We build welding fixtures for vehicle bodies and are inviting tenders for a pneumatic shot pin: an air-driven slide that pushes a locating tool into a panel and draws it back after welding. We need about 1,000 a year, partly as spares, so every bid must fit our existing fixtures without rework.

The unit sits on six M10 screws, in two rows 60 mm apart with 60 mm between screws, and on two 10 mm dowels 60 mm apart, 30 mm behind the front screws. The ram's axis is 40 mm above that face. When out, its tip stands 155 mm ahead of the dowels. Our tooling needs a 40 mm square ram with the NAAMS L-block pattern, four M8 threads on a 25 mm square in its end, and the first 60 mm left free. Air comes through 1/4 NPT fittings from above. Both end positions must be signalled (24 V DC, PNP) through a four-pin M12 plug.

Stroke is 25 mm at 250 mm/s, in any attitude, and the tool must clear the panel by at least 20 mm. Air is unoiled, at 60 to 80 psi. Rated push is 1,590 N at 60 psi and 2,120 N at 80 psi, with 1,400 N left after seal friction at 60 psi. The tool may load the ram with 445 N, up to 150 mm ahead of its tip. Across its axis the tip may have 0.05 mm of free play and yield 0.15 mm under that load. A tool that sticks in a panel must come free on plant air. Spatter and grinding dust fall on the unit all shift.

Please stay within 450 mm long, 100 mm wide, 115 mm high and 10 kg, so that one fitter can change it. We aim at €700 each, with tooling below €40,000 in all. We take it that you have the usual machine and sheet-metal shops, with foundries, moulders, heat treaters, extruders, platers and component dealers to call on.

---

**1. What the fixture fixes, and what loads the ram**

The screws, dowels, ram section, axis height and tip position are given. With the body's front face 40 mm ahead of the dowels, the extended tip overhangs it by 115 mm. The worst load is 445 N another 150 mm out, or 118 N m at that face (445 × 0.265). Pointing down, the cylinder must lift 445 N plus about 50 N of ram and piston.

**2. One line, with the ram as its own piston rod**

A separate cylinder above or beside the 80 mm body would need another 75 mm or so, about 155 mm against limits of 115 and 100 mm. A bought cylinder in line needs its own rod gland and a floating joint, and my layout leaves only 49.5 mm of the permitted length. So the ram runs straight into a built-in tie-bolt cylinder.

The push asks for 1,590 N / 0.414 MPa = 3,840 mm². A 70 mm bore gives 3,848 mm²; a 63 mm bore would give only 1,290 N. An 80 mm bore in the same 2.5 mm wall would hang 2.5 mm below the mounting face. The 79 mm square caps clear that face by 0.5 mm.

The pull area is less the ram: 3,848 − 1,597 = 2,251 mm², or 931 N at 60 psi.

**3. Holding the tip within 0.05 mm**

The liner is 147.4 mm long, so play at the liner appears 2.6 times larger at the tip (1 + 2 × 115/147.4). The limit therefore allows 0.019 mm at the liner. Adjustable gibs could reach that, but each fitter would set them differently. Strips glued straight to a broached wall would carry the scatter of wall, sheet and glue into the play.

I bond four 1.5 mm filled-PTFE strips on an expanding mandrel, with 0.1 mm of epoxy taking up the scatter. That sets 0.01 mm of play, 0.026 mm at the tip. The side load presses the liner's ends with about 1.2 MPa (150 N m about its middle, on a 37 mm flat), which is light against the roughly 7 MPa usual for filled PTFE.

The body is aluminium 6061-T6. In steel, its 0.61 dm³ would add 3.1 kg and take the unit past 10 kg. A die-cast body would spend much of the tooling money at this volume, so it starts as a hollow extrusion.

**4. Freeing a stuck tool with a blow**

There is no room for an 80 mm piston, so this one gets a running start. It slides 2 mm on a headed stud in the ram's end before it strikes the head. It is steel: 0.72 kg, nearly three times an aluminium one, and so about 1.7 times the momentum from the same push over 2 mm.

I estimate 22 kN for a blow at 1 m/s, still to be tested. The stud's preload is 39 kN (150 N m / (0.2 × 19.05 mm)), so the joint stays closed up to about 1.7 m/s. Without back pressure, 80 psi could reach 3 m/s (1.8 kN over 2 mm), so the exhaust must be throttled to suit. The price is travel: the piston moves 25 mm, the ram 23 mm.

**5. Stopping 50 kg in under a millimetre**

Load and moving parts at 250 mm/s carry 1.6 J. A metal stop at the rear giving 0.05 mm would see 63 kN, more than the four tie bolts' 41 kN preload. A 5 mm urethane ring on each cap should give 0.85 mm at about 8 kN, from an estimated stiffness of 9.5 kN/mm.

Extended, the piston presses a steel stop collar on the front ring, so the ram has no end float. Four 7 mm holes in the collar and a 1.5 mm step behind it let air reach the piston.

**6. Sealing a square ram in a round cylinder**

The front chamber must seal on the ram itself. A moulded square lip seal sits in a round adapter, which also centres the front cap on the body. A 4 mm pin squares the adapter to the ram. The ram's long edges are rounded to 1.5 mm so that the lips can follow them.

**7. Keeping spatter off the slide**

Bellows would lie in the spatter. A folded steel shroud of S355, 1.5 mm thick, rides on the ram instead and overlaps the body's front by 62 mm when extended. Behind it a urethane wiper cleans the ram. Fully back, with the 2 mm free run taken up, the shroud still clears the wiper screws by 2.8 mm.

**8. Signals from the ram, not the piston**

Switches on the tube would read the piston, which can be 2 mm away from the ram. A steel flag on the ram therefore passes two bought inductive heads at 0.8 mm. Heads, leads and M12 block come as one potted unit. The leads lie in a covered pocket and never move. The front air port stands on the far side from the plug.

**Making 1,000 a year**

- Body: extrusion, sawn, broached, then milled from an arbor in the passage.
- Liner strips: milled from filled-PTFE sheet.
- Ram: toughened 42CrMo4 bar, milled, ground, polished and hard chromed.
- Caps: milled and turned aluminium. Tube: fine-bored and hard anodised.
- Piston, stop collar, coupler, adapter and flag sleeve: turned.
- Shroud, switch guard, cover and wiper retainer: laser cut, and folded where needed.
- Only the ram seal, wiper and bumper need moulds.
- Bought: O-rings, wear ring, adapter pin, tie bolts, screws, washers, spacers, clinch nuts, switch unit, grommet.

**Assembly and service**

1. Bond the liner; press in the adapter pin.
2. Grease the ram and slide it in from the front.
3. From the rear, fit the adapter with its seals, then the front cap.
4. Load piston and stop collar on the coupler and screw it into the ram, holding the ram by its tip.
5. Fit tube and rear cap; tighten the tie bolts crosswise to 16.3 N m.
6. Fit flag, sensor heads, switch, grommet, cover and guard.
7. Fit wiper, retainer and shroud.

The wiper comes off over the tip once tooling, shroud and retainer are removed. Four tie bolts open the cylinder, but only once the tooling is propped and both ports are vented by hand: the check valves, still to be added, can keep 80 psi in it.

**Check against the brief**

- Mounting, axis, tip position, tooling pattern: met. 67 mm of ram is free.
- Air fittings: they wedge in straight NPSF ports on top; tightness to be tested.
- End signals and plug: both fitted; switching on the round flag to be tested.
- Stroke: 25 mm at the piston. The tool withdraws 23 mm against 20. If the buyer counts the 25 mm at the tool, the tube and tie bolts must grow by 2 mm, the retracted sensor head move back and the shroud forward.
- Speed: to be tested. At 250 mm/s air passes the 8 mm drillings at 19 m/s.
- Any attitude: missed, as nothing yet holds the ram when the air fails. The 931 N pull exceeds the 495 N lift; friction to be tested.
- Rated push: met, 1,592 and 2,123 N.
- 1,400 N after seal friction: to be tested, and only without side load. The full side load costs about another 0.3 kN (3 kN on the liner, friction 0.1). That leaves under 1,300 N; if 1,400 N is wanted there too, the bore must grow.
- Free play: 0.026 mm as drawn, against 0.05; scatter after bonding and wear to be tested.
- Yield under load: to be tested. Ram bending ahead of the body takes 0.015 mm and play at most 0.026; bending inside the liner and the liner's own give come on top.
- Stuck tool: to be tested.
- Spatter: shroud and wiper fitted; life to be tested.
- Unoiled air: ram, bore and seals are greased; how long that lasts is to be tested.
- Size: 400.5 × 90 × 103 mm without check valves, air fittings and cable, which is within the limits. Height with the valves is still to be worked out: the ports lie 89.5 mm up, which leaves them 25.5 mm.
- Mass: met, about 8 kg against 10, without valves and fittings.
- Price and tooling: not costed. The extruded body, laser-cut sheet and three small moulds serve them.

Nothing holds the ram without air, so with the ram upright 45 kg of tooling can drop 25 mm on to a hand. Before release each bare port must get a pilot-operated check valve with a hand vent, to keep the cylinder's air in. I have not yet found a valve that takes its air from above and stays within the 25.5 mm; failing one, the caps need lower ports. The pilot lines, from each valve to the other port's supply, must be laid out too. How long the valves hold 495 N must then be tested, as must speed and blow with them fitted. The model does not have these valves yet; its ports are still bare.

Weak spots still open:
- Retracted, an inward load above about 407 N at 60 psi (982 mm²) pushes it on by 2 mm. Upright, the rated tool does so at 60 psi; the buyer must say whether it may.
- The soft front stop shifts the tip about 0.06 mm along its axis between 60 and 80 psi; a limit for this is yet to be asked for.
- Liner wear cannot be adjusted out; past 0.05 mm at the tip, a new liner must be bonded in.
- The lower tie-bolt drillings run into the rear M10 holes, though the bolts stop 1.2 mm short; the strength of the M10 threads left there must be worked out.

design.py (build123d, millimetres) builds the pieces and their assembly, and ends with product, the parts list, where each made piece names the folder of its shop programs. Its other words: bodies: what moves as one, the first standing still; joins: how the copies of a body hold; joints: a tree, each at 0 in the pose drawn; after: joints that move first; holds_by: the pair that keeps a setting, or hand, or load; flexible: thin and springy; stops: copies that meet at the end of a range; cables: drawn only; order: each copy with the way it comes from, and how far; show: about six seconds of the product at work; stands: false if it is held, hung or bolted down; mounted: what a wall, door or bench holds; part_of: the larger machine; carries: the load of its use; yearly: how many are made in a year; spec: the ratings, loads, sizes and flows of such a product; drives: what moves each axis; tools: tool points with their payload. Part 1 of 2:

FILE: design.py
"""Pneumatic shot pin: a 40 mm square ram in a lined body, with a built-in 70 mm cylinder and a rap coupler."""

from collections import namedtuple
from math import cos, radians, tan

from build123d import *


# The ram points to -y; y = 0 at the dowel holes, z = 0 at the mounting face. The unit stands extended.
AXIS_Z = 40
STROKE = 25
RAP = 2  # the piston's free run before it picks up the ram
RAM_TRAVEL = STROKE - RAP
EDGE = 0.5  # chamfer on machined edges and hole mouths
DRILL_POINT = 118

# Tapped holes: major diameter, pitch, tap drill, depth of thread, depth drilled to full diameter
Tapped = namedtuple("Tapped", "d pitch drill depth drilled")
MOUNT_TAP = Tapped(10, 1.5, 8.5, 20, 24)  # M10
TIE_TAP = Tapped(7.94, 1.058, 6.9, 16, 17.7)  # 5/16-24 UNF; the lower two drillings meet the rear M10 holes, but their bolts stop 1.2 short
# The ports are 1/4-18 NPSF (ASME B1.20.3, pitch diameter 12.32 to 12.46), the straight port for 1/4 NPT taper fittings.
PORT_TAP = Tapped(13.35, 1.411, 11.5, 13.5, 16)
TOOL_TAP = Tapped(8, 1.25, 6.8, 16, 19)  # M8
COUPLER_TAP = Tapped(19.05, 1.588, 17.5, 32, 35)  # 3/4-16 UNF
SHROUD_TAP = Tapped(5, 0.8, 4.2, 10.5, 13)  # M5, depths
SWITCH_TAP = Tapped(5, 0.8, 4.2, 13.3, 15)  # M5, depths
FLAG_TAP = Tapped(6, 1, 5, 13.5, 16)  # M6
COVER_TAP = Tapped(4, 0.7, 3.3, 12, 14)  # M4, depths
WIPER_TAP = Tapped(4, 0.7, 3.3, 8.5, 11)  # M4
SENSOR_TAP = Tapped(3, 0.5, 2.5, 7, 8.5)  # M3

# Body
BODY = 80
BODY_FRONT, BODY_REAR = -40, 110
MOUNT_ROW = 30
MOUNT_HOLES = [(x, y) for x in (-MOUNT_ROW, MOUNT_ROW) for y in (-30, 30, 90)]
DOWEL_HOLES = [(-MOUNT_ROW, 0), (MOUNT_ROW, 0)]
DOWEL_D, DOWEL_DEPTH, DOWEL_DRILLED = 10, 25, 26  # for ISO 8734 dowels
REAM_STOCK, DOWEL_PRESS = 0.2, 0.02  # dowel holes in aluminium are reamed under size for a press fit
RECESS_D, RECESS_DEPTH = 77, 2.6  # centres the seal adapter
POCKET_W, POCKET_FRONT, POCKET_REAR, POCKET_DEPTH, POCKET_R = 54, -15, 85, 6.5, 6  # for sensor heads and leads
SLOT_W, SLOT_FRONT, SLOT_REAR = 12, -7, 83  # the flag runs here
FENCE_W, FENCE_FRONT, FENCE_REAR, FENCE_R = 18, -1, 40, 2  # a rib on each side of the slot keeps the long lead out of it
POCKET_Z = BODY - POCKET_DEPTH

# Ram
RAM, RAM_L, RAM_EDGE = 39.97, 290, 0.8  # as ground; plated it measures 39.99
RAM_R = 1.5  # the long edges are rounded and polished for the lips of seal and wiper
RAM_PLATING = 0.01
TIP_Y = -155
NAAMS_FIRST, NAAMS_PITCH = 10, 15  # NAAMS L-block pattern
NAAMS_SCREW_D, NAAMS_DOWEL_D = 11, 8  # H7 and left unplated, for ISO 8734 8 m6 dowels
NAAMS_SCREWS = [NAAMS_FIRST, NAAMS_FIRST + 2 * NAAMS_PITCH]
NAAMS_DOWELS = [NAAMS_FIRST + NAAMS_PITCH, NAAMS_FIRST + 3 * NAAMS_PITCH]
TOOL_SQUARE = 25
FLAG_AT, FLAG_SEAT_D, FLAG_SEAT_DEPTH = 205, 10.5, 0.5
FLAG_D, FLAG_BORE, FLAG_L, FLAG_EDGE = 10, 6.2, 13.5, 0.3

# Liner: four strips laid like a pinwheel
LINER_T, LINER_W = 1.5, 41  # the joints between the strips leave the mandrel room to collapse
LINER_PLAY = 0.01  # over the plated ram; it lets the tip move 0.03 in all
BOND = 0.1  # the epoxy takes up the scatter of passage and strips; a mandrel sets the play
PASSAGE = round(RAM + LINER_PLAY + 2 * (RAM_PLATING + LINER_T + BOND), 2)
LINER_L = BODY_REAR - RECESS_DEPTH - BODY_FRONT
LINER_SHIFT = LINER_T / 2

# Cylinder
BORE, TUBE_D = 70, 75
CYLINDER_L = 103.2 + STROKE
CAP, CAP_T = 79, 19.7
CAP_R, CAP_EDGE = 2, 1  # the outline's corners, and its chamfer on the tube's side
TUBE_L = CYLINDER_L - 2 * CAP_T
LEAD_L, LEAD_ANGLE = 1.4, 25  # lead-in for O-rings
LEAD = LEAD_L * tan(radians(LEAD_ANGLE))
BOSS_H, BOSS_TOP, PORT_X = 10, 20, -20
BOSS_ROOT_R = 6.5  # the cutter's radius at the foot of the port boss
PORT_TOP = CAP / 2 + BOSS_H
AIRWAY_D, FRONT_AIRWAY, REAR_AIRWAY = 8, 25, 38
SPIGOT_D, SPIGOT_L, NOSE_D, NOSE_L = 69.92, 6.8, 61, 10  # the nose carries the bumper
REAR_POCKET_D, REAR_POCKET_DEPTH = 54, 26
PAD_D, PAD_H = 32, 1  # on the rear face
FRONT_POCKET_DEPTH, THROAT_D = 16, 56.6
TIE_SQUARE, TIE_HOLE = 65, 8.4
TIE_L, TIE_THREAD_L, TIE_AF, TIE_HEAD = 144, 20, 12.7, 5.3  # ASME B18.2.1, 5/16 in, cut to length within 0.2; 13.8 of it enters the body
LOCK_D, LOCK_BORE, LOCK_T, LOCK_GAP = 14.5, 8.1, 2, 0.8  # ASME B18.21.1, 5/16 in regular

# Bumpers: a urethane ring on each cap, 95 Shore A, 9.5 kN/mm. The rated load at full speed presses it in 0.85, with 8 kN
BUMPER_D, BUMPER_T = 67.3, 5
BUMPER_STRETCH = 1.3  # it is moulded that much under the nose's size
BUMPER_PRESS = 0.15  # under the air's steady force
BEAD_D, BEAD_W = 60, 1.5  # the bead in its bore sits in a groove round the nose

# O-rings and their grooves: ring bore, cord, groove root, groove width
Gland = namedtuple("Gland", "bore cord root width")
TUBE_GLAND = Gland(65, 2.5, 66, 3.2)
PISTON_GLAND = Gland(63, 3.5, 64, 4.2)
ADAPTER_GLAND = Gland(67, 1.5, 67.7, 2.1)
STUD_GLAND = Gland(22, 3.5, 22.8, 4.5)
TUBE_GLAND_AT = CAP_T + 3.3

# Seal adapter and square ram seal
PILOT_PLAY = 0.06
ADAPTER_L, ADAPTER_GLAND_AT = 8.2, 5.3
SEAL_POCKET, SEAL_POCKET_R, SEAL_POCKET_DEPTH = 48, 5, 5.5
ADAPTER_WINDOW, ADAPTER_WINDOW_R = 43, 3.5
CLOCK_D, CLOCK_L, CLOCK_DEPTH, CLOCK_DRILLED = 4, 10, 7, 8  # an ISO 2338 pin in the body squares the seal's pocket to the ram
CLOCK_AT, CLOCK_HOLE, CLOCK_HOLE_DEPTH, CLOCK_HOLE_DRILLED = 29, 4.1, 3.5, 4.5  # below the axis; its hole in the adapter is blind
SEAL_L, SEAL_HEEL, SEAL_LIP, SEAL_ROOT = 5, 2.3, 1, 1.6
LIP_PRESS, HEEL_PLAY = 0.3, 0.1

# Stop collar, clamped on the ram's end. Extended, the piston presses it on the front bumper, so that the ram has no end float
COLLAR_D, COLLAR_T, COLLAR_BORE, COLLAR_MOUTH = 68, 8, 19.2, 1
HUB_D, HUB_R, ANVIL_H = 36, 1, 1.5  # the hub stands out behind as the piston's anvil
HUB_L = BODY_REAR + CAP_T + SPIGOT_L + BUMPER_T - BUMPER_PRESS - TIP_Y - RAM_L
COLLAR_L = HUB_L + COLLAR_T + ANVIL_H
VENT_D, VENT_CIRCLE = 7, 48  # four holes pass the air to the piston

# Piston
PISTON_D, PISTON_BORE = 69.6, 28.5  # it floats on the coupler's O-ring and finds its own centre in the tube
PISTON_L = TUBE_L - 2 * (SPIGOT_L + BUMPER_T - BUMPER_PRESS) - COLLAR_T - ANVIL_H - STROKE
PISTON_GLANDS_AT = [5, PISTON_L - 5]
PISTON_LEAD_L = 3  # leads the O-ring in, and clears the fillet under the coupler's head
PISTON_MOUTH = PISTON_BORE + 2 * PISTON_LEAD_L * tan(radians(LEAD_ANGLE))
WEAR_T, WEAR_W, WEAR_GAP, WEAR_ROOT, WEAR_GROOVE_W = 1.5, 9.7, 2, 66.9, 10

# Coupler: a headed shoulder stud whose shank is longer than the piston by the rap
STEM_L, STEM_THREAD_L, STEM_R, THREAD_LEAD = 42, 30, 0.8, 1.2
STUD_D, STUD_L, STUD_R, STUD_GLAND_AT = 28, PISTON_L + RAP, 1.5, 15
HEAD_D, HEAD_L = 42, 8
DRIVE_AF, DRIVE_L = 27, 10  # hexagon for a socket

# Wiper and retainer
WIPER, WIPER_R, WIPER_T, WIPER_L = 70, 6, 3, 6
WIPER_ROOT, WIPER_TIP, WIPER_RELIEF = 3.2, 0.7, 0.8  # measured out from the ram's faces
WIPER_CIRCLE, WIPER_HOLE = 60, 4.5
SPACER_BORE, SPACER_D = 4.3, 7  # steel spacers carry the screws' load through the soft flange
RETAINER, RETAINER_R, RETAINER_T, RETAINER_WINDOW, RETAINER_WINDOW_R = 69, 5.5, 1.5, 48, 2
WIPER_WASHER = (4.1, 7.6, 0.9, 0.5)  # DIN 127 M4: bore, outside, thickness, gap

# Shroud, about the ram's axis, from the tabs' ends rearward
SHROUD_AT, SHROUD_L, SHROUD_W = 67, 110, 90
SHROUD_TOP, SHROUD_BOTTOM = 86 - AXIS_Z, 10 - AXIS_Z
SHROUD_T, SHROUD_R = 1.5, 1.2
TAB_L = 10.5
SEAM = 0.25  # the two mitre seams are welded and dressed; they are drawn as folded, without the bead
FLAP = (SHROUD_W - RAM) / 2
SHROUD_BEND = SHROUD_R + SHROUD_T  # outside radius
SEAM_RUN = FLAP - 2 * SHROUD_BEND  # the flat of a flap, along which its 45 degree seam runs
TOP_FLAP_HALF = SHROUD_W / 2 - SHROUD_BEND - SEAM
SIDE_FLAP_TOP = SHROUD_TOP - SHROUD_BEND - SEAM
SIDE_TAB_TOP = SHROUD_TOP - FLAP - SEAM
SHROUD_SCREW_AT, SHROUD_SCREW_PITCH, SHROUD_HOLE = 4.8, 25, 5.5

# Switch block
SWITCH_W, SWITCH_L, SWITCH_H, SWITCH_FRONT = 45, 18, 18, 87
SWITCH_SCREW_Y, SWITCH_HOLE, SWITCH_CROSS_D, SWITCH_CROSS_Z = 100, 5.3, 5.5, 5
PEG_D, PEG_L, PEG_Y, PEG_HOLE, PEG_HOLE_DEPTH = 2.3, 1.7, 89.5, 2.5, 2.5
SWITCH_BACK = SWITCH_FRONT + SWITCH_L - SWITCH_SCREW_Y
PLUG_D, PLUG_L, PLUG_X, PLUG_Z = 12, 11, -16.3, 11.8  # M12 x 1, A-coded, IEC 61076-2-101, for the cell's cordset
PLUG_BORE, PLUG_DEPTH, PIN_D, PIN_L, PIN_CIRCLE, PLUG_KEY = 8.4, 9, 1, 6, 5, 1.4
LAMP_D, LAMP_XS, LAMP_BEVEL, LAMP_FIELD = 3.5, (10, 15, 20), 5, 17
LEAD_D, STUB_D, STUB_L, STUB_XS, STUB_Z = 2, 2.6, 1, (12.5, 17.5), 14.5

# Sensor heads
SENSOR_H, SENSOR_W, SENSOR_FROM, SENSOR_TO = 6.3, 9, -6.5, 11.5
SENSOR_NOSE_D, SENSOR_NOSE_L, SENSOR_TAIL_D, SENSOR_TAIL_L = 6, 2, 4, 3
SENSOR_GAP = 0.8  # half of the heads' assured range
SENSOR_MID = SENSOR_NOSE_L + SENSOR_W / 2
SENSOR_SCREW_YS, SENSOR_HOLE = (-2.5, 7), 3.2
SENSOR_X = FLAG_D / 2 + SENSOR_GAP
FLAG_Y = TIP_Y + FLAG_AT
EXTENDED_Y, RETRACTED_Y = FLAG_Y, FLAG_Y + RAM_TRAVEL + RAP / 2  # retracted, a heavy load can push the ram on by the rap
SENSORS = [(1, EXTENDED_Y), (-1, RETRACTED_Y)]  # side and y
SENSOR_HOLES = [(side * (SENSOR_X + SENSOR_MID), y + side * along) for side, y in SENSORS for along in SENSOR_SCREW_YS]

# Cover plate
COVER_W, COVER_T, COVER_FRONT, COVER_REAR, COVER_R = 79, 1.5, -39, 86.7, 1
COVER_HOLES = [(x, y) for x in (-34, 34) for y in (78.5, -8)]  # the front pair lies under the shroud
COVER_HOLE, COVER_SINK, COVER_MOUTH = 6, 8, 5.6
LEAD_BEND = 6.5
NOTCH_W = 11  # open to the rear, so that the cover slides on to the grommet without touching the leads
GROMMET_D, GROMMET_LIP = 14, 1.5
GROMMET_BORE, GROMMET_GRIP, GROMMET_FLARE = 1.8, 2, 4  # each hole grips its lead, and widens below for the bend
GROMMET_SPLIT, GROMMET_PRESS = 0.1, 0.3  # the notch and the pocket's wall squeeze its two slits shut
GROMMET_X, GROMMET_Y = sum(STUB_XS) / 2, SWITCH_FRONT - STUB_L - LEAD_BEND
COVER_Z = BODY + COVER_T

# Switch guard
GUARD_W, GUARD_T, GUARD_R, GUARD_SLOPE = 62, 1.5, 1.5, 38
GUARD_BACK, GUARD_KNEE, GUARD_FRONT, GUARD_LEG = 107, 86, 57.5, 17
GUARD_NOTCH_W, GUARD_NOTCH_Y = 49, 95.5  # the ears clear the 15 mm nut of an M12 cordset
TOE_W, TOE_L, GUARD_CORNER = 3, 3.5, 1
GUARD_HOLES, GUARD_HOLE = [(-20.5, 60.5), (20.5, 60.5)], 2.9
CLINCH_THREAD, CLINCH_HOLE, CLINCH_SHANK, CLINCH_D, CLINCH_H = 2.5, 4.2, 0.9, 6.3, 1.5  # M2.5 self-clinching nuts under the cover
GUARD_PLAY = 0.3  # above the switch
GUARD_ROOF = SWITCH_H - COVER_T + GUARD_PLAY + GUARD_T / 2
GUARD_HEEL = GUARD_KNEE - (GUARD_ROOF - GUARD_T / 2) / tan(radians(GUARD_SLOPE))
GUARD_LINE = [(GUARD_FRONT - TOE_L, GUARD_T / 2), (GUARD_HEEL, GUARD_T / 2), (GUARD_KNEE, GUARD_ROOF),
              (GUARD_BACK, GUARD_ROOF), (GUARD_BACK, GUARD_ROOF - GUARD_LEG)]  # the middle of the sheet in (y, z)

# Standard screws by thread: head diameter or width across flats, head height, key
CAP_HEADS = {5: (8.5, 5, 4), 6: (10, 6, 5)}  # ISO 4762
SUNK_HEADS = {3: (6.72, 1.86, 2), 4: (8.96, 2.48, 2.5)}  # ISO 10642
WIPER_SCREW_HEAD = (7, 2.8)  # ISO 4017 M4
GUARD_SCREW_HEAD = (4.7, 1.4, 1.5)  # ISO 7380 M2.5

# Stations along y
RAM_END_Y = TIP_Y + RAM_L
ADAPTER_Y = BODY_REAR - RECESS_DEPTH
TUBE_Y = BODY_REAR + CAP_T
PISTON_Y = RAM_END_Y + COLLAR_L
REAR_Y = BODY_REAR + CYLINDER_L

UP = (Align.CENTER, Align.CENTER, Align.MIN)
DOWN = (Align.CENTER, Align.CENTER, Align.MAX)


def corners(side):
    """The four corners of a square about the origin."""
    return [(a * side / 2, b * side / 2) for a, b in ((-1, -1), (1, -1), (1, 1), (-1, 1))]


def compass(across):
    """Four points on a circle, on its axes."""
    return [(a * across / 2, b * across / 2) for a, b in ((0, -1), (1, 0), (0, 1), (-1, 0))]


def point_length(d):
    return d / 2 / tan(radians(DRILL_POINT / 2))


def drilled_hole(d, depth):
    """A blind hole with the drill's point, at each of the current locations."""
    Cylinder(d / 2, depth, align=DOWN, mode=Mode.SUBTRACT)
    with Locations((0, 0, -depth)):
        Cone(0, d / 2, point_length(d), align=DOWN, mode=Mode.SUBTRACT)


def countersink(d):
    """A 90 degree cone, d across at the face, at each of the current locations."""
    Cone(0, d / 2, d / 2, align=DOWN, mode=Mode.SUBTRACT)


def tapped_hole(tap, mouth=None):
    drilled_hole(tap.drill, tap.drilled)
    Cylinder(tap.d / 2, tap.depth, align=DOWN, mode=Mode.SUBTRACT)
    countersink(mouth or tap.d + 2 * EDGE)


def reamed_hole(d, depth, drilled, under=0):
    drilled_hole(d - REAM_STOCK, drilled)
    Cylinder((d - under) / 2, depth, align=DOWN, mode=Mode.SUBTRACT)
    countersink(d + 2 * EDGE)


def half_section(points):
    """The outline of a turned piece from corners (diameter, z) or (diameter, z, fillet), to revolve about z."""
    with BuildSketch(Plane.XZ) as outline:
        Polygon(*[(d / 2, z) for d, z, *_ in points], align=None)
        for d, z, radius in [point for point in points if len(point) > 2]:
            fillet(outline.vertices().sort_by_distance((d / 2, z))[0], radius)
    return outline.sketch


def groove(root, width, at):
    """Cuts an outside groove about z, centred on z = at."""
    low, high = at - width / 2, at + width / 2
    revolve(half_section([(root, low), (BORE, low), (BORE, high), (root, high)]), Axis.Z, mode=Mode.SUBTRACT)


def ram_outline(grow, z):
    """The ram's section, grown all round, at height z."""
    with BuildSketch(Plane.XY.offset(z)) as outline:
        RectangleRounded(RAM + 2 * grow, RAM + 2 * grow, RAM_R + grow)
    return outline.sketch


def pocket_outline(grow, z):
    """The outline of the ram seal's pocket, grown all round, at height z."""
    with BuildSketch(Plane.XY.offset(z)) as outline:
        RectangleRounded(SEAL_POCKET + 2 * grow, SEAL_POCKET + 2 * grow, SEAL_POCKET_R + grow)
    return outline.sketch


def folded_section(plane, middle, thickness, radius):
    """The edge view of a sheet whose middle follows the given corners, with that inside radius at each bend."""
    points = [Vector(p) for p in middle]
    ways = [(b - a).normalized() for a, b in zip(points, points[1:])]
    pairs = list(zip([ways[0], *ways], [*ways, ways[-1]]))
    left = [Vector(0, 0, 1).cross(a + b) * (thickness / 2 / (1 + a.dot(b))) for a, b in pairs]
    with BuildSketch(plane) as section:
        Polygon(*[p - n for p, n in zip(points, left)], *[p + n for p, n in zip(points, left)][::-1], align=None)
        for p, n, (a, b) in list(zip(points, left, pairs))[1:-1]:
            inward = n if a.cross(b).Z > 0 else -n
            fillet(section.vertices().sort_by_distance(p + inward)[0], radius)
            fillet(section.vertices().sort_by_distance(p - inward)[0], radius + thickness)
    return section.sketch


def make_body():
    front = Plane((0, BODY_FRONT, AXIS_Z), x_dir=(1, 0, 0), z_dir=(0, -1, 0))
    rear = Plane((0, BODY_REAR, AXIS_Z), x_dir=(1, 0, 0), z_dir=(0, 1, 0))
    top = Plane.XY.offset(BODY)
    with BuildPart() as body:
        with Locations(front):
            Box(BODY, BODY, BODY_REAR - BODY_FRONT, align=DOWN)
        chamfer(body.edges().filter_by(Axis.Y, reverse=True), EDGE)
        with BuildSketch(front) as section:
            Rectangle(BODY, BODY)
            chamfer(section.vertices(), EDGE)
            Rectangle(PASSAGE, PASSAGE, mode=Mode.SUBTRACT)
        extrude(amount=BODY_FRONT - BODY_REAR, mode=Mode.INTERSECT)
        # Mounting face
        with Locations(*[Location((x, y, 0), (180, 0, 0)) for x, y in MOUNT_HOLES]):
            tapped_hole(MOUNT_TAP)
        with Locations(*[Location((x, y, 0), (180, 0, 0)) for x, y in DOWEL_HOLES]):
            reamed_hole(DOWEL_D, DOWEL_DEPTH, DOWEL_DRILLED, DOWEL_PRESS)
        # Cylinder end
        with Locations(rear):
            Cylinder(RECESS_D / 2, RECESS_DEPTH, align=DOWN, mode=Mode.SUBTRACT)
            Cone(RECESS_D / 2, RECESS_D / 2 + EDGE, EDGE, align=DOWN, mode=Mode.SUBTRACT)
            with Locations(*corners(TIE_SQUARE)):
                tapped_hole(TIE_TAP)
            with Locations((0, CLOCK_AT, -RECESS_DEPTH)):
                reamed_hole(CLOCK_D, CLOCK_DEPTH, CLOCK_DRILLED, DOWEL_PRESS)
        # Wiper end, with a lead-in for the liner
        chamfer(body.faces().sort_by(Axis.Y)[0].inner_wires()[0].edges(), EDGE)
        with Locations(front), Locations(*compass(WIPER_CIRCLE)):
            tapped_hole(WIPER_TAP)
        # Sensor pocket, flag slot and switch seat
        with BuildSketch(top):
            with Locations((0, (POCKET_FRONT + POCKET_REAR) / 2)):
                RectangleRounded(POCKET_W, POCKET_REAR - POCKET_FRONT, POCKET_R)
            with Locations((0, (FENCE_FRONT + FENCE_REAR) / 2)):
                RectangleRounded(FENCE_W, FENCE_REAR - FENCE_FRONT, FENCE_R, mode=Mode.SUBTRACT)
        extrude(amount=-POCKET_DEPTH, mode=Mode.SUBTRACT)
        with BuildSketch(top), Locations((0, (SLOT_FRONT + SLOT_REAR) / 2)):
            SlotOverall(SLOT_REAR - SLOT_FRONT, SLOT_W, rotation=90)
        extrude(amount=AXIS_Z - BODY, mode=Mode.SUBTRACT)
        with Locations(Plane.XY.offset(POCKET_Z)), Locations(*SENSOR_HOLES):
            tapped_hole(SENSOR_TAP)
        with Locations(top):
            with Locations(*COVER_HOLES):
                tapped_hole(COVER_TAP, COVER_MOUTH)
            with Locations((0, SWITCH_SCREW_Y)):
                tapped_hole(SWITCH_TAP)
            with Locations((0, PEG_Y)):
                drilled_hole(PEG_HOLE, PEG_HOLE_DEPTH)
                countersink(PEG_HOLE + 2 * EDGE)
    return body.part


def make_liner():
    with BuildPart() as liner:
        with BuildSketch(), Locations((LINER_SHIFT, BODY_FRONT + LINER_L / 2)):
            Rectangle(LINER_W, LINER_L)
        extrude(amount=LINER_T)
    return liner.part


def make_top_liner():
    with BuildPart() as liner:
        add(make_liner())
        with BuildSketch(), Locations((0, (SLOT_FRONT + SLOT_REAR) / 2)):
            SlotOverall(SLOT_REAR - SLOT_FRONT, SLOT_W, rotation=90)
        extrude(amount=LINER_T, mode=Mode.SUBTRACT)
    return liner.part


def make_ram():
    """The tip is at the origin and the ram runs along +y."""
    with BuildPart() as ram:
        with BuildSketch(Plane.XZ):
            Rectangle(RAM, RAM)
        extrude(amount=-RAM_L)
        chamfer(ram.edges().filter_by(Axis.Y, reverse=True), RAM_EDGE)
        extrude(Plane.XZ * ram_outline(0, 0), amount=-RAM_L, mode=Mode.INTERSECT)
        for turn in (0, 90, 180, 270):
            for d, stations in ((NAAMS_SCREW_D, NAAMS_SCREWS), (NAAMS_DOWEL_D, NAAMS_DOWELS)):
                with Locations(*[Rot(0, turn, 0) * Pos(0, y, RAM / 2) for y in stations]):
                    if turn < 180:
                        Hole(d / 2)
                    countersink(d + 2 * EDGE)
        with Locations(Plane.XZ), Locations(*corners(TOOL_SQUARE)):
            tapped_hole(TOOL_TAP)
        with Locations(*shroud_screw_places(RAM / 2)):
            tapped_hole(SHROUD_TAP)
        with Locations((0, FLAG_AT, RAM / 2 - FLAG_SEAT_DEPTH)):
            Cylinder(FLAG_SEAT_D / 2, FLAG_SEAT_DEPTH, align=UP, mode=Mode.SUBTRACT)
            tapped_hole(FLAG_TAP)
        with Locations(Location((0, RAM_L, 0), (-90, 0, 0))):
            tapped_hole(COUPLER_TAP)
    return ram.part


def shroud_screw_places(out):
    """On the ram's two sides, that far from its axis, looking outward."""
    return [Rot(0, turn, 0) * Pos(way * SHROUD_SCREW_PITCH / 2, SHROUD_AT + SHROUD_SCREW_AT, out) for turn in (-90, 90) for way in (-1, 1)]


CAP_OUTLINE = [*corners(CAP)[:3], (PORT_X + BOSS_TOP / 2 + BOSS_H, CAP / 2), (PORT_X + BOSS_TOP / 2, PORT_TOP),
               (PORT_X - BOSS_TOP / 2, PORT_TOP), corners(CAP)[3]]


def cap_outline():
    with BuildSketch() as outline:
        Polygon(*CAP_OUTLINE, align=None)
        fillet(outline.vertices().sort_by_distance(CAP_OUTLINE[3])[1:], CAP_R)
        fillet(outline.vertices().sort_by_distance(CAP_OUTLINE[3])[0], BOSS_ROOT_R)
    return outline.sketch


def cap_blank(airway):
    """What both caps share. The outer face is at z = 0, the spigot points to +z and the port to +y."""
    spigot_end, nose_end = CAP_T + SPIGOT_L, CAP_T + NOSE_L
    with BuildPart() as cap:
        extrude(cap_outline(), amount=CAP_T)
        chamfer(cap.edges().group_by(Axis.Z)[0], EDGE)
        chamfer(cap.edges().group_by(Axis.Z)[-1], CAP_EDGE)
        revolve(half_section([(0, CAP_T), (SPIGOT_D, CAP_T), (SPIGOT_D, spigot_end - EDGE), (SPIGOT_D - 2 * EDGE, spigot_end),
                              (NOSE_D, spigot_end), (NOSE_D, nose_end - EDGE), (NOSE_D - 2 * EDGE, nose_end), (0, nose_end)]), Axis.Z)
        groove(TUBE_GLAND.root, TUBE_GLAND.width, TUBE_GLAND_AT)
        groove(BEAD_D, BEAD_W, spigot_end + BEAD_W / 2)
        with Locations(*corners(TIE_SQUARE)):
            Hole(TIE_HOLE / 2)
            with Locations(Rot(180, 0, 0), Pos(0, 0, CAP_T)):
                countersink(TIE_HOLE + 2 * EDGE)
        with Locations(Location((PORT_X, PORT_TOP, CAP_T / 2), (-90, 0, 0))):
            tapped_hole(PORT_TAP)
            drilled_hole(AIRWAY_D, airway)
    return cap.part


def make_front_cap():
    with BuildPart() as cap:
        add(cap_blank(FRONT_AIRWAY))
        Cylinder(BORE / 2, FRONT_POCKET_DEPTH, align=UP, mode=Mode.SUBTRACT)
        Cone(BORE / 2 + LEAD, BORE / 2, LEAD_L, align=UP, mode=Mode.SUBTRACT)
        Hole(THROAT_D / 2)
        with Locations((0, 0, FRONT_POCKET_DEPTH)):
            Cone(THROAT_D / 2 + EDGE, THROAT_D / 2, EDGE, align=UP, mode=Mode.SUBTRACT)
    return cap.part


def make_rear_cap():
    with BuildPart() as cap:
        add(cap_blank(REAR_AIRWAY))
        with Locations((0, 0, CAP_T + NOSE_L)):
            Hole(REAR_POCKET_D / 2, REAR_POCKET_DEPTH)
            Cone(REAR_POCKET_D / 2, REAR_POCKET_D / 2 + EDGE, EDGE, align=DOWN, mode=Mode.SUBTRACT)
        Cylinder(PAD_D / 2, PAD_H, align=DOWN)
    return cap.part


def make_tube():
    mouth = BORE + 2 * LEAD
    with BuildPart() as tube:
        revolve(half_section([(mouth, 0), (TUBE_D, 0), (TUBE_D, TUBE_L), (mouth, TUBE_L), (BORE, TUBE_L - LEAD_L), (BORE, LEAD_L)]), Axis.Z)
    return tube.part


def make_bumper():
    """It lies on the spigot's end (z = 0) and stands proud of the nose"""
    bore, bead = NOSE_D - BUMPER_STRETCH, BEAD_D - BUMPER_STRETCH
    with BuildPart() as bumper:
        revolve(half_section([(bead, 0), (BUMPER_D, 0), (BUMPER_D, BUMPER_T, EDGE), (bore, BUMPER_T), (bore, BEAD_W), (bead, BEAD_W)]), Axis.Z)
    return bumper.part


def make_seal_adapter():
    """Its flange sits in the body and its spigot centres the front cap"""
    flange, spigot = RECESS_D - PILOT_PLAY, BORE - PILOT_PLAY
    with BuildPart() as adapter:
        revolve(half_section([(0, 0), (flange - 2 * EDGE, 0), (flange, EDGE), (flange, RECESS_DEPTH), (spigot, RECESS_DEPTH),
                              (spigot, ADAPTER_L - EDGE), (spigot - 2 * EDGE, ADAPTER_L), (0, ADAPTER_L)]), Axis.Z)
        groove(ADAPTER_GLAND.root, ADAPTER_GLAND.width, ADAPTER_GLAND_AT)
        extrude(pocket_outline(0, 0), amount=SEAL_POCKET_DEPTH, mode=Mode.SUBTRACT)
        chamfer(adapter.faces().sort_by(Axis.Z)[0].inner_wires()[0].edges(), EDGE)
        with BuildSketch():
            RectangleRounded(ADAPTER_WINDOW, ADAPTER_WINDOW, ADAPTER_WINDOW_R)
        extrude(amount=ADAPTER_L, mode=Mode.SUBTRACT)
        with Locations(Location((0, CLOCK_AT, 0), (180, 0, 0))):
            reamed_hole(CLOCK_HOLE, CLOCK_HOLE_DEPTH, CLOCK_HOLE_DRILLED)
    return adapter.part


def ram_seal_hollow():
    """The V between the ram seal's lips."""
    with BuildPart() as hollow:
        loft([pocket_outline(-SEAL_ROOT, SEAL_HEEL), pocket_outline(LIP_PRESS - SEAL_LIP, SEAL_L)])
        loft([ram_outline(SEAL_ROOT, SEAL_HEEL), ram_outline(SEAL_LIP - LIP_PRESS, SEAL_L)], mode=Mode.SUBTRACT)
    return hollow.part


def make_ram_seal():
    """A square U-cup; its lips face the air and press on ram and pocket"""
    with BuildPart() as seal:
        loft([pocket_outline(-HEEL_PLAY, 0), pocket_outline(LIP_PRESS, SEAL_L)])
        loft([ram_outline(HEEL_PLAY, 0), ram_outline(-LIP_PRESS, SEAL_L)], mode=Mode.SUBTRACT)
        add(ram_seal_hollow(), mode=Mode.SUBTRACT)
    return seal.part


def make_piston():
    """The front face is at z = 0"""
    with BuildPart() as piston:
        Cylinder(PISTON_D / 2, PISTON_L, align=UP)
        chamfer(piston.edges().filter_by(GeomType.CIRCLE), EDGE)
        with Locations(Rot(180, 0, 0)):
            CounterSinkHole(PISTON_BORE / 2, PISTON_BORE / 2 + EDGE, counter_sink_angle=90)
        with Locations((0, 0, PISTON_L)):
            Cone(PISTON_BORE / 2, PISTON_MOUTH / 2, PISTON_LEAD_L, align=DOWN, mode=Mode.SUBTRACT)
        for at in PISTON_GLANDS_AT:
            groove(PISTON_GLAND.root, PISTON_GLAND.width, at)
        groove(WEAR_ROOT, WEAR_GROOVE_W, PISTON_L / 2)
    return piston.part


def make_stop_collar():
    """The hub's face, which seats on the ram, is at z = 0"""
    back = HUB_L + COLLAR_T
    with BuildPart() as collar:
        revolve(half_section([(0, 0), (HUB_D, 0), (HUB_D, HUB_L, HUB_R), (COLLAR_D, HUB_L), (COLLAR_D, back), (HUB_D, back, HUB_R),
                              (HUB_D, COLLAR_L), (0, COLLAR_L)]), Axis.Z)
        chamfer(collar.edges().filter_by(GeomType.CIRCLE).group_by(SortBy.RADIUS)[-1], EDGE)
        Hole(COLLAR_BORE / 2)
        with Locations(Rot(180, 0, 0), Pos(0, 0, COLLAR_L)):
            countersink(COLLAR_BORE + 2 * COLLAR_MOUTH)
        with Locations(*compass(VENT_CIRCLE)):
            Hole(VENT_D / 2)
    return collar.part


COUPLER_PROFILE = [(COUPLER_TAP.d, THREAD_LEAD - STEM_L), (COUPLER_TAP.d, 0, STEM_R), (STUD_D - 2 * LEAD, 0), (STUD_D, LEAD_L),
                   (STUD_D, STUD_L, STUD_R), (HEAD_D - 2 * EDGE, STUD_L), (HEAD_D, STUD_L + EDGE)]


def make_coupler():
    """Its shoulder, which clamps the stop collar to the ram, is at z = 0"""
    head_end = STUD_L + HEAD_L
    with BuildPart() as coupler:
        revolve(half_section([(0, -STEM_L), (COUPLER_TAP.d - 2 * THREAD_LEAD, -STEM_L), *COUPLER_PROFILE, (HEAD_D, head_end), (0, head_end)]), Axis.Z)
        groove(STUD_GLAND.root, STUD_GLAND.width, STUD_GLAND_AT)
        extrude(hexagon(DRIVE_AF, head_end), amount=DRIVE_L)
    return coupler.part


def make_wiper():
    """A flange with a lip that leans forward on to the ram"""
    with BuildPart() as wiper:
        with BuildSketch():
            RectangleRounded(WIPER, WIPER, WIPER_R)
            with Locations(*compass(WIPER_CIRCLE)):
                Circle(SPACER_D / 2, mode=Mode.SUBTRACT)
        extrude(amount=WIPER_T)
        loft([ram_outline(WIPER_ROOT, WIPER_T), ram_outline(WIPER_TIP, WIPER_L)])
        loft([ram_outline(WIPER_RELIEF, 0), ram_outline(-LIP_PRESS, WIPER_L)], mode=Mode.SUBTRACT)
    return wiper.part


def make_wiper_retainer():
    with BuildPart() as retainer:
        with BuildSketch():
            RectangleRounded(RETAINER, RETAINER, RETAINER_R)
            RectangleRounded(RETAINER_WINDOW, RETAINER_WINDOW, RETAINER_WINDOW_R, mode=Mode.SUBTRACT)
            with Locations(*compass(WIPER_CIRCLE)):
                Circle(WIPER_HOLE / 2, mode=Mode.SUBTRACT)
        extrude(amount=RETAINER_T)
    return retainer.part


def shroud_flap(wall, edge):
    """A front flap with its tab, folded from a wall at x = wall; edge is its outline in (x, z)."""
    middle, face, tab = wall - SHROUD_T / 2, TAB_L + SHROUD_T / 2, wall - FLAP + SHROUD_T / 2
    with BuildPart() as flap:
        extrude(folded_section(Plane.XY, [(middle, 2 * TAB_L), (middle, face), (tab, face), (tab, 0)], SHROUD_T, SHROUD_R), amount=SHROUD_TOP, both=True)
        with BuildSketch(Plane.XZ):
            Polygon(*edge, align=None)
        extrude(amount=2 * TAB_L, both=True, mode=Mode.INTERSECT)
    return flap.part


def make_shroud():
    side, top = SHROUD_W / 2, SHROUD_TOP
    x, z = side - SHROUD_T / 2, top - SHROUD_T / 2
    side_edge = [(side - FLAP, SHROUD_BOTTOM), (side, SHROUD_BOTTOM), (side, SIDE_FLAP_TOP), (side - SHROUD_BEND, SIDE_FLAP_TOP),
                 (side - FLAP + SHROUD_BEND, SIDE_FLAP_TOP - SEAM_RUN), (side - FLAP + SHROUD_BEND, SIDE_TAB_TOP), (side - FLAP, SIDE_TAB_TOP)]
    top_half = [(top, TOP_FLAP_HALF), (top - SHROUD_BEND, TOP_FLAP_HALF), (top - FLAP + SHROUD_BEND, TOP_FLAP_HALF - SEAM_RUN), (top - FLAP, TOP_FLAP_HALF - SEAM_RUN)]
    side_flap = shroud_flap(side, side_edge)
    top_flap = shroud_flap(top, top_half + [(u, -v) for u, v in reversed(top_half)])
    with BuildPart() as shroud:
        hood = folded_section(Plane.XZ.offset(-SHROUD_L), [(-x, SHROUD_BOTTOM), (-x, z), (x, z), (x, SHROUD_BOTTOM)], SHROUD_T, SHROUD_R)
        extrude(hood, amount=SHROUD_L - TAB_L - SHROUD_BEND, dir=(0, -1, 0))
        add(side_flap)
        mirror(side_flap, Plane.YZ)
        add(top_flap, rotation=(0, -90, 0))
        with BuildSketch(Plane.YZ), Locations((SHROUD_SCREW_AT, 0)), GridLocations(0, SHROUD_SCREW_PITCH, 1, 2):
            Circle(SHROUD_HOLE / 2)
        extrude(amount=side, both=True, mode=Mode.SUBTRACT)
    return shroud.part


def make_cover_plate():
    with BuildPart() as cover:
        with BuildSketch() as outline:
            with Locations((0, (COVER_FRONT + COVER_REAR) / 2)):
                Rectangle(COVER_W, COVER_REAR - COVER_FRONT)
            with Locations((GROMMET_X, COVER_REAR)):
                SlotCenterToCenter(2 * (COVER_REAR - GROMMET_Y), NOTCH_W, rotation=90, mode=Mode.SUBTRACT)
            rows = outline.vertices().group_by(Axis.Y)
            fillet(rows[0] + rows[-1], COVER_R)
        extrude(amount=COVER_T)
        with Locations(Plane.XY.offset(COVER_T)):
            with Locations(*COVER_HOLES):
                CounterSinkHole(COVER_HOLE / 2, COVER_SINK / 2, counter_sink_angle=90)
            with Locations(*GUARD_HOLES):
                Hole(CLINCH_HOLE / 2)
    return cover.part


def make_switch_guard():
    """A foot on the cover plate (z = 0), a slope over the leads, and a roof whose two ears turn down behind the switch."""
    with BuildPart() as guard:
        extrude(folded_section(Plane.YZ, GUARD_LINE, GUARD_T, GUARD_R), amount=GUARD_W / 2, both=True)
        with BuildSketch():
            with Locations((0, GUARD_BACK)):
                RectangleRounded(GUARD_NOTCH_W, 2 * (GUARD_BACK - GUARD_NOTCH_Y), GUARD_CORNER)
            with Locations((0, GUARD_FRONT - TOE_L)):
                RectangleRounded(GUARD_W - 2 * TOE_W, 2 * TOE_L, GUARD_CORNER)
            with Locations(*GUARD_HOLES):
                Circle(GUARD_HOLE / 2)
        extrude(amount=GUARD_ROOF + GUARD_T, mode=Mode.SUBTRACT)
        fillet(guard.edges().filter_by(Axis.Z).group_by(Axis.Y)[0], GUARD_CORNER)
    return guard.part


def make_flag_sleeve():
    """Lifts the head of the flag screw to the sensors"""
    with BuildPart() as sleeve:
        Cylinder(FLAG_D / 2, FLAG_L, align=UP)
        chamfer(sleeve.edges().filter_by(GeomType.CIRCLE), FLAG_EDGE)
        Hole(FLAG_BORE / 2)
    return sleeve.part


def make_switch_block():
    """The bought connector block; the origin is under its screw."""
    front, back = SWITCH_BACK - SWITCH_L, SWITCH_BACK
    plug = Plane((PLUG_X, back + PLUG_L, PLUG_Z), x_dir=(1, 0, 0), z_dir=(0, 1, 0))
    with BuildPart() as block:
        with Locations((0, front + SWITCH_L / 2)):
            Box(SWITCH_W, SWITCH_L, SWITCH_H, align=UP)
        with BuildSketch(Plane.YZ.offset(SWITCH_W / 2)):
            Polygon((back - LAMP_BEVEL, SWITCH_H), (back, SWITCH_H - LAMP_BEVEL), (back, SWITCH_H), align=None)
        extrude(amount=-LAMP_FIELD, mode=Mode.SUBTRACT)
        with Locations(*[(x, back - LAMP_BEVEL / 2, SWITCH_H - LAMP_BEVEL / 2) for x in LAMP_XS]):
            Sphere(LAMP_D / 2, rotation=(-45, 0, 0))
        Hole(SWITCH_HOLE / 2)
        with Locations(Location((0, 0, SWITCH_CROSS_Z), (90, 0, 0))):
            Hole(SWITCH_CROSS_D / 2)
        with Locations((0, PEG_Y - SWITCH_SCREW_Y)):
            Cylinder(PEG_D / 2, PEG_L, align=DOWN)
        with Locations(*[Location((x, front, STUB_Z), (90, 0, 0)) for x in STUB_XS]):
            Cylinder(STUB_D / 2, STUB_L, align=UP)
        with Locations(plug):
            Cylinder(PLUG_D / 2, PLUG_L, align=DOWN)
        with BuildSketch(plug):
            Circle(PLUG_BORE / 2)
            with PolarLocations(PLUG_BORE / 2, 1, start_angle=-45):
                Circle(PLUG_KEY / 2, mode=Mode.SUBTRACT)
        extrude(amount=-PLUG_DEPTH, mode=Mode.SUBTRACT)
        with BuildSketch(plug.offset(-PLUG_DEPTH)), Locations(*compass(PIN_CIRCLE)):
            Circle(PIN_D / 2)
        extrude(amount=PIN_L)
    return block.part


def make_sensor_head():
    """A bought inductive head; its face is at x = 0 and looks to -x"""
    with BuildPart() as head:
        with BuildSketch(), Locations((SENSOR_MID, (SENSOR_FROM + SENSOR_TO) / 2)):
            RectangleRounded(SENSOR_W, SENSOR_TO - SENSOR_FROM, 2 * EDGE)
        extrude(amount=SENSOR_H)
        with Locations(Location((0, 0, SENSOR_H / 2), (0, 90, 0))):
            Cylinder(SENSOR_NOSE_D / 2, SENSOR_NOSE_L, align=UP)
        with Locations(Location((SENSOR_MID, SENSOR_TO, SENSOR_H / 2), (-90, 0, 0))):
            Cylinder(SENSOR_TAIL_D / 2, SENSOR_TAIL_L, align=UP)
        with Locations(*[(SENSOR_MID, y, SENSOR_H) for y in SENSOR_SCREW_YS]):
            CounterSinkHole(SENSOR_HOLE / 2, SUNK_HEADS[SENSOR_TAP.d][0] / 2, counter_sink_angle=90)
    return head.part


def grommet_outline(width, z):
    """A U whose flat back lies on the pocket's rear wall."""
    half, back = width / 2, POCKET_REAR + GROMMET_PRESS - GROMMET_Y
    with BuildSketch(Plane.XY.offset(z)) as outline:
        with BuildLine():
            Polyline((half, 0), (half, back), (-half, back), (-half, 0))
            CenterArc((0, 0), half, 180, 180)
        make_face()
    return outline.sketch


def make_grommet():
    """Slit from its back to each hole, to go round the leads; the cover's underside is at z = 0"""
    height = COVER_T + 2 * GROMMET_LIP
    with BuildPart() as grommet:
        extrude(grommet_outline(NOTCH_W + GROMMET_PRESS, 0), amount=COVER_T)
        for z in (-GROMMET_LIP, COVER_T):
            extrude(grommet_outline(GROMMET_D, z), amount=GROMMET_LIP)
        with Locations(*[(x - GROMMET_X, 0, -GROMMET_LIP) for x in STUB_XS]):
            Hole(GROMMET_BORE / 2)
            Cone(GROMMET_FLARE / 2, GROMMET_BORE / 2, height - GROMMET_GRIP, align=UP, mode=Mode.SUBTRACT)
            Box(GROMMET_SPLIT, GROMMET_D, height, align=(Align.CENTER, Align.MIN, Align.MIN), mode=Mode.SUBTRACT)
    return grommet.part


def make_clinch_nut():
    with BuildPart() as nut:
        Cylinder(CLINCH_D / 2, CLINCH_H, align=UP)
        Cylinder(CLINCH_HOLE / 2, CLINCH_SHANK, align=DOWN)
        Hole(CLINCH_THREAD / 2)
    return nut.part


def make_o_ring(gland):
    with BuildPart() as ring:
        Torus((gland.bore + gland.cord) / 2, gland.cord / 2)
    return ring.part


def make_ring(bore, outside, length, gap=0):
    """A washer or spacer, or with a gap a lock washer or wear ring."""
    with BuildPart() as ring:
        with BuildSketch():
            Circle(outside / 2)
            Circle(bore / 2, mode=Mode.SUBTRACT)
            if gap:
                Rectangle(gap, outside, align=(Align.CENTER, Align.MAX), mode=Mode.SUBTRACT)
        extrude(amount=length)
    return ring.part


def shank(d, length):
    revolve(half_section([(0, -length), (0.8 * d, -length), (d, 0.1 * d - length), (d, 0), (0, 0)]), Axis.Z)


def hexagon(across, z):
    with BuildSketch(Plane.XY.offset(z)) as outline:
        RegularPolygon(across / 2, 6, major_radius=False, rotation=30)
    return outline.sketch


def hex_head(across, height):
    """A hexagon on z = 0 with its corners turned off at 30 degrees."""
    wide = across / cos(radians(30)) + 2 * EDGE
    drop = (wide - 0.95 * across) / 2 * tan(radians(30))
    extrude(hexagon(across, 0), amount=height)
    revolve(half_section([(0, 0), (0.95 * across, 0), (wide, drop), (wide, height - drop), (0.95 * across, height), (0, height)]), Axis.Z, mode=Mode.INTERSECT)


def make_hex_bolt(d, length, across, height):
    with BuildPart() as bolt:
        hex_head(across, height)
        shank(d, length)
    return bolt.part


def make_dowel(d, length):
    with BuildPart() as dowel:
        Cylinder(d / 2, length, align=UP)
        chamfer(dowel.edges().filter_by(GeomType.CIRCLE), 0.1 * d)
    return dowel.part


def make_cap_screw(d, length):
    head, height, key = CAP_HEADS[d]
    with BuildPart() as screw:
        Cylinder(head / 2, height, align=UP)
        chamfer(screw.edges().sort_by(Axis.Z)[-1], 0.1 * d)
        shank(d, length)
        extrude(hexagon(key, height), amount=-0.55 * height, mode=Mode.SUBTRACT)
    return screw.part


def make_sunk_screw(d, length):
    head, height, key = SUNK_HEADS[d]
    with BuildPart() as screw:
        Cone(d / 2, head / 2, height, align=DOWN)
        shank(d, length)
        extrude(hexagon(key, 0), amount=-0.7 * height, mode=Mode.SUBTRACT)
    return screw.part


def make_button_screw(d, length, head, height, key):
    rim, crown = (head / 2, 0.15 * height), (0.2 * head, height)
    with BuildPart() as screw:
        with BuildSketch(Plane.XZ):
            with BuildLine():
                Polyline(crown, (0, height), (0, 0), (head / 2, 0), rim)
                RadiusArc(crown, rim, 0.6 * head)
            make_face()
        revolve(axis=Axis.Z)
        shank(d, length)
        extrude(hexagon(key, height), amount=-0.7 * height, mode=Mode.SUBTRACT)
    return screw.part


def rearward(y, x=0, up=0):
    """A place on or beside the ram's axis whose z points to the rear."""
    return Location((x, y, AXIS_Z + up), (-90, 0, 0))


def forward(y, x=0, up=0):
    """The same, with z pointing to the tip and y upward."""
    return Location((x, y, AXIS_Z + up), (90, 0, 0))


def liner_place(turn):
    return Location((0, 0, AXIS_Z), (0, turn, 0)) * Pos(0, 0, PASSAGE / 2 - BOND - LINER_T)

FLAG_Z = AXIS_Z + RAM / 2 - FLAG_SEAT_DEPTH
RETAINER_FACE_Y = BODY_FRONT - WIPER_T - RETAINER_T
COVER_SCREW_Z = COVER_Z + (SUNK_HEADS[COVER_TAP.d][0] - COVER_SINK) / 2

if __name__ == "__main__":
    liner, bumper, sensor_head = make_liner(), make_bumper(), make_sensor_head()
    tube_seal, piston_seal = make_o_ring(TUBE_GLAND), make_o_ring(PISTON_GLAND)
    tie_bolt, lock_washer = make_hex_bolt(TIE_TAP.d, TIE_L, TIE_AF, TIE_HEAD), make_ring(LOCK_BORE, LOCK_D, LOCK_T, LOCK_GAP)
    wiper_screw, wiper_washer = make_hex_bolt(WIPER_TAP.d, 12, *WIPER_SCREW_HEAD), make_ring(*WIPER_WASHER)
    shroud_screw, guard_screw = make_cap_screw(SHROUD_TAP.d, 10), make_button_screw(CLINCH_THREAD, 5, *GUARD_SCREW_HEAD)
    spacer, guard_nut = make_ring(SPACER_BORE, SPACER_D, WIPER_T), make_clinch_nut()
    cover_screw, sensor_screw = make_sunk_screw(COVER_TAP.d, 12), make_sunk_screw(SENSOR_TAP.d, 12)
    assembly = Compound(children=[
        Location((0, 0, 0)) * make_body(),  # Body-1
        *[liner_place(turn) * liner for turn in (90, 180, 270)],  # Liner
        liner_place(0) * make_top_liner(),  # Top liner-1
        rearward(ADAPTER_Y - CLOCK_DEPTH, 0, -CLOCK_AT) * make_dowel(CLOCK_D, CLOCK_L),  # Adapter pin-1
        rearward(ADAPTER_Y) * make_seal_adapter(),  # Seal adapter-1
        rearward(ADAPTER_Y) * make_ram_seal(),  # Ram seal-1
        rearward(ADAPTER_Y + ADAPTER_GLAND_AT) * make_o_ring(ADAPTER_GLAND),  # Adapter seal-1
        forward(BODY_REAR) * Rot(0, 180, 0) * make_front_cap(),  # Front cap-1
        rearward(TUBE_Y) * make_tube(),  # Tube-1
        forward(REAR_Y) * make_rear_cap(),  # Rear cap-1
        *[rearward(y) * tube_seal for y in (BODY_REAR + TUBE_GLAND_AT, REAR_Y - TUBE_GLAND_AT)],  # Tube seal
        *[place * bumper for place in (rearward(TUBE_Y + SPIGOT_L), forward(TUBE_Y + TUBE_L - SPIGOT_L))],  # Bumper
        *[rearward(REAR_Y, *at) * lock_washer for at in corners(TIE_SQUARE)],  # Lock washer
        *[rearward(REAR_Y + LOCK_T, *at) * tie_bolt for at in corners(TIE_SQUARE)],  # Tie bolt
        forward(BODY_FRONT) * make_wiper(),  # Wiper-1
        *[forward(BODY_FRONT, *at) * spacer for at in compass(WIPER_CIRCLE)],  # Wiper spacer
        forward(BODY_FRONT - WIPER_T) * make_wiper_retainer(),  # Wiper retainer-1
        *[forward(RETAINER_FACE_Y, *at) * wiper_washer for at in compass(WIPER_CIRCLE)],  # Wiper washer
        *[forward(RETAINER_FACE_Y - WIPER_WASHER[2], *at) * Rot(0, 0, 30) * wiper_screw for at in compass(WIPER_CIRCLE)],  # Wiper screw
        *[Location((side * SENSOR_X, y, POCKET_Z), (0, 0, 90 - 90 * side)) * sensor_head for side, y in SENSORS],  # Sensor head
        *[Location((x, y, POCKET_Z + SENSOR_H)) * sensor_screw for x, y in SENSOR_HOLES],  # Sensor screw
        Location((0, 0, BODY)) * make_cover_plate(),  # Cover plate-1
        *[Location((x, y, BODY), (180, 0, 0)) * guard_nut for x, y in GUARD_HOLES],  # Guard nut
        Location((GROMMET_X, GROMMET_Y, BODY)) * make_grommet(),  # Grommet-1
        *[Location((x, y, COVER_SCREW_Z)) * cover_screw for x, y in COVER_HOLES],  # Cover screw
        Location((0, SWITCH_SCREW_Y, BODY)) * make_switch_block(),  # Switch block-1
        Location((0, SWITCH_SCREW_Y, BODY + SWITCH_H)) * make_cap_screw(SWITCH_TAP.d, 30),  # Switch screw-1
        Location((0, 0, COVER_Z)) * make_switch_guard(),  # Switch guard-1
        *[Location((x, y, COVER_Z + GUARD_T)) * guard_screw for x, y in GUARD_HOLES],  # Guard screw
        rearward(PISTON_Y) * make_piston(),  # Piston-1
        *[rearward(PISTON_Y + at) * piston_seal for at in PISTON_GLANDS_AT],  # Piston seal
        rearward(PISTON_Y + (PISTON_L - WEAR_W) / 2) * make_ring(WEAR_ROOT, WEAR_ROOT + 2 * WEAR_T, WEAR_W, WEAR_GAP),  # Wear ring-1
        Location((0, TIP_Y, AXIS_Z)) * make_ram(),  # Ram-1
        rearward(RAM_END_Y) * make_stop_collar(),  # Stop collar-1
        rearward(PISTON_Y) * make_coupler(),  # Coupler-1
        rearward(PISTON_Y + STUD_GLAND_AT) * make_o_ring(STUD_GLAND),  # Stud seal-1
        Location((0, FLAG_Y, FLAG_Z)) * make_flag_sleeve(),  # Flag sleeve-1
        Location((0, FLAG_Y, FLAG_Z + FLAG_L)) * make_cap_screw(FLAG_TAP.d, 25),  # Flag screw-1
        Location((0, TIP_Y + SHROUD_AT, AXIS_Z)) * make_shroud(),  # Shroud-1
        *[Location((0, TIP_Y, AXIS_Z)) * place * shroud_screw for place in shroud_screw_places(RAM / 2 + SHROUD_T)],  # Shroud screw
    ])


def copies(name, count):
    return [f"{name}-{n + 1}" for n in range(count)]


def made(folder, material, finish, **more):
    return {"folder": folder, "material": material, "finish": finish, **more}


def o_ring(gland):
    return {"bought": f"ORING {gland.bore}x{gland.cord}", "material": "rubber NBR", "finish": "black rubber"}


def thread(male, d, pitch, start, end):
    return {"male": male, "d": d, "pitch": pitch, "from": start, "to": end}


def with_washers(screw, washer, side, travel):
    """Four screws, each given its washer aside and then put in, crosswise."""
    steps = []
    for n in (1, 3, 2, 4):
        group = f"{screw.lower()} {n}"
        steps += [{"group": group, "steps": [{"put": [f"{screw}-{n}"]}, {"put": [f"{washer}-{n}"], "from": [-v for v in side], "travel": travel}]},
                  {"put": [f"@{group}"], "from": side, "travel": travel}]
    return steps


FRONT, REAR, ABOVE, BELOW, LEFT, RIGHT = [0, -1, 0], [0, 1, 0], [0, 0, 1], [0, 0, -1], [-1, 0, 0], [1, 0, 0]
LEAD_Z, LEAD_LOW = POCKET_Z + SENSOR_H / 2, POCKET_Z + LEAD_D / 2 + 0.2
LEAD_LANE = POCKET_W / 2 - 2 * LEAD_D
LEAD_TURN_Y = POCKET_FRONT + 2 * LEAD_D
TAIL_X, TAIL_END = SENSOR_X + SENSOR_MID, SENSOR_TO + SENSOR_TAIL_L


def lead(x, onward):
    """A sensor lead: out of the switch block, down under the guard through its hole in the grommet, then along the pocket"""
    z = BODY + STUB_Z
    down = [([x, GROMMET_Y + LEAD_BEND, z], FRONT), ([x, GROMMET_Y, z - LEAD_BEND], BELOW), ([x, GROMMET_Y, LEAD_LOW + LEAD_BEND], BELOW),
            ([x, GROMMET_Y - LEAD_BEND, LEAD_LOW], FRONT)]
    return {"d": LEAD_D, "finish": "black rubber", "through": [["frame", at, way] for at, way in down + onward]}


ALUMINIUM, ALLOY_STEEL, STAINLESS = "aluminium 6061-T6", "alloy steel 42CrMo4", "stainless steel 304"
SHEET_STEEL, STRONG_SHEET = "steel DC01", "structural steel S355"
FREE_STEEL, CARBON_STEEL, BLACK = "free-cutting steel 11SMnPb30", "steel C45", "blackened steel"
HIGH_BAR = 5.5  # 80 psi
PUSH_LOW, PUSH_HIGH = 1590, 2120  # newtons at 60 and 80 psi
SIDE_LOAD, OVERHANG = 445, 150
STRIPS = [*copies("Liner", 3), "Top liner-1"]

product = {
    "name": "Pneumatic shot pin, 40 mm square ram, 25 mm stroke",
    "yearly": 1000,
    "pieces": {
        "Body": made("body", ALUMINIUM, "aluminium"),
        "Liner": made("liner", "PTFE", "#5a4636 plastic"),  # both liners are of filled bearing sheet, bought etched on the bonded side
        "Top liner": made("top_liner", "PTFE", "#5a4636 plastic"),
        "Seal adapter": made("seal_adapter", ALUMINIUM, "aluminium"),
        "Ram seal": made("ram_seal", "rubber NBR", "black rubber"),
        "Front cap": made("front_cap", ALUMINIUM, "anodised aluminium"),
        "Rear cap": made("rear_cap", ALUMINIUM, "anodised aluminium"),
        "Tube": made("tube", ALUMINIUM, "anodised aluminium"),
        "Bumper": made("bumper", "TPU", "black plastic"),
        "Wiper": made("wiper", "TPU", "dark grey plastic"),  # urethane with a molybdenum filler
        "Wiper retainer": made("wiper_retainer", SHEET_STEEL, "zinc steel"),
        "Cover plate": made("cover_plate", STAINLESS, "stainless steel"),
        "Switch guard": made("switch_guard", STAINLESS, "stainless steel"),
        "Piston": made("piston", FREE_STEEL, "zinc steel"),  # steel, as the hammer of the rap
        "Stop collar": made("stop_collar", CARBON_STEEL, "zinc steel"),
        "Ram": made("ram", ALLOY_STEEL, "#c2a05a steel",
                    threads=[thread(False, COUPLER_TAP.d, COUPLER_TAP.pitch, [0, RAM_L, 0], [0, RAM_L - COUPLER_TAP.depth, 0])]),
        "Coupler": made("coupler", ALLOY_STEEL, BLACK,
                        threads=[thread(True, COUPLER_TAP.d, COUPLER_TAP.pitch, [0, 0, STEM_THREAD_L - STEM_L], [0, 0, -STEM_L])]),
        "Flag sleeve": made("flag_sleeve", FREE_STEEL, BLACK),
        "Shroud": made("shroud", STRONG_SHEET, "#e8791c paint"),  # the cold-forming grade S355MC, powder coated
        "Adapter seal": o_ring(ADAPTER_GLAND),
        "Tube seal": o_ring(TUBE_GLAND),
        "Piston seal": o_ring(PISTON_GLAND),
        "Stud seal": o_ring(STUD_GLAND),
        "Wear ring": {"bought": "split piston wear ring of filled PTFE guide strip, 1.5 thick and 9.7 wide", "material": "PTFE", "finish": "#5a4636 plastic", "flexible": True},
        "Adapter pin": {"bought": f"ISO2338 {CLOCK_D}x{CLOCK_L}"},
        "Tie bolt": {"bought": f"hex head bolt 5/16-24 UNF, grade 8, cut to {TIE_L} mm", "material": "steel", "finish": BLACK,
                     "threads": [thread(True, TIE_TAP.d, TIE_TAP.pitch, [0, 0, TIE_THREAD_L - TIE_L], [0, 0, -TIE_L])]},
        "Lock washer": {"bought": "split lock washer 5/16 in regular, ASME B18.21.1", "material": "spring steel", "finish": "zinc steel"},
        "Wiper washer": {"bought": "split lock washer DIN 127 B4", "material": "spring steel", "finish": "zinc steel"},
        "Wiper spacer": {"bought": "round spacer 7 x 4.3 x 3", "material": "steel", "finish": "zinc steel"},
        "Wiper screw": {"bought": "ISO4017 M4x12"},
        "Shroud screw": {"bought": "ISO4762 M5x10", "finish": BLACK},
        "Flag screw": {"bought": "ISO4762 M6x25", "finish": BLACK},
        "Cover screw": {"bought": "ISO10642 M4x12", "finish": BLACK},
        "Sensor screw": {"bought": "ISO10642 M3x12", "finish": BLACK},
        "Switch screw": {"bought": "ISO4762 M5x30", "finish": "zinc steel"},
        "Guard screw": {"bought": "ISO7380 M2.5x5", "finish": "stainless steel"},
        "Guard nut": {"bought": "CLINCH M2.5", "finish": "stainless steel"},  # the hardened kind, for stainless sheet
        "Grommet": {"bought": "slit slide-in rubber grommet for two 2 mm leads, for an 11 notch in 1.5 sheet", "material": "rubber NBR", "finish": "black rubber"},
        # Block, leads and heads are sold as one potted unit, proof against short circuits and reversed poles
        "Switch block": {"bought": "potted connector block of a twin inductive proximity sensor, 10-30 V DC, 2 x PNP 150 mA, M12 4-pin plug",
                         "material": "PBT-GF30", "finish": "#33332f plastic", "grams": 35},
        "Sensor head": {"bought": "shielded inductive proximity sensor head, 2 mm range, with lead", "material": "PBT-GF30", "finish": "black plastic", "grams": 4},
    },
    "bodies": {
        "frame": ["Body-1"],
        "piston": ["Piston-1", *copies("Piston seal", 2), "Wear ring-1"],
        "ram": ["Ram-1", "Stop collar-1", "Coupler-1", "Stud seal-1", "Flag sleeve-1", "Flag screw-1", "Shroud-1", *copies("Shroud screw", 4)],
    },
    "joins": [
        *[[strip, "Body-1", "glue"] for strip in STRIPS],  # epoxy on the etched side
        ["Adapter pin-1", "Body-1", "press"],
        *[[nut, "Cover plate-1", "press"] for nut in copies("Guard nut", 2)],
    ],
    "joints": [
        {"name": "piston", "type": "slide", "on": "frame", "moves": "piston", "at": [0, PISTON_Y + PISTON_L / 2, AXIS_Z], "axis": REAR, "range": [0, STROKE]},
        # The liner guides the ram; the piston drives it with lost motion. Air at either port pushes the ram itself outward:
        # it keeps the collar on its stop while the piston takes its free run, and, retracted, the coupler's head on the piston.
        {"name": "rap", "type": "slide", "on": "piston", "moves": "ram", "at": [0, PISTON_Y + STUD_GLAND_AT, AXIS_Z], "axis": FRONT, "range": [0, RAP],
         "after": {"piston": RAP}, "holds_by": "load"},
    ],
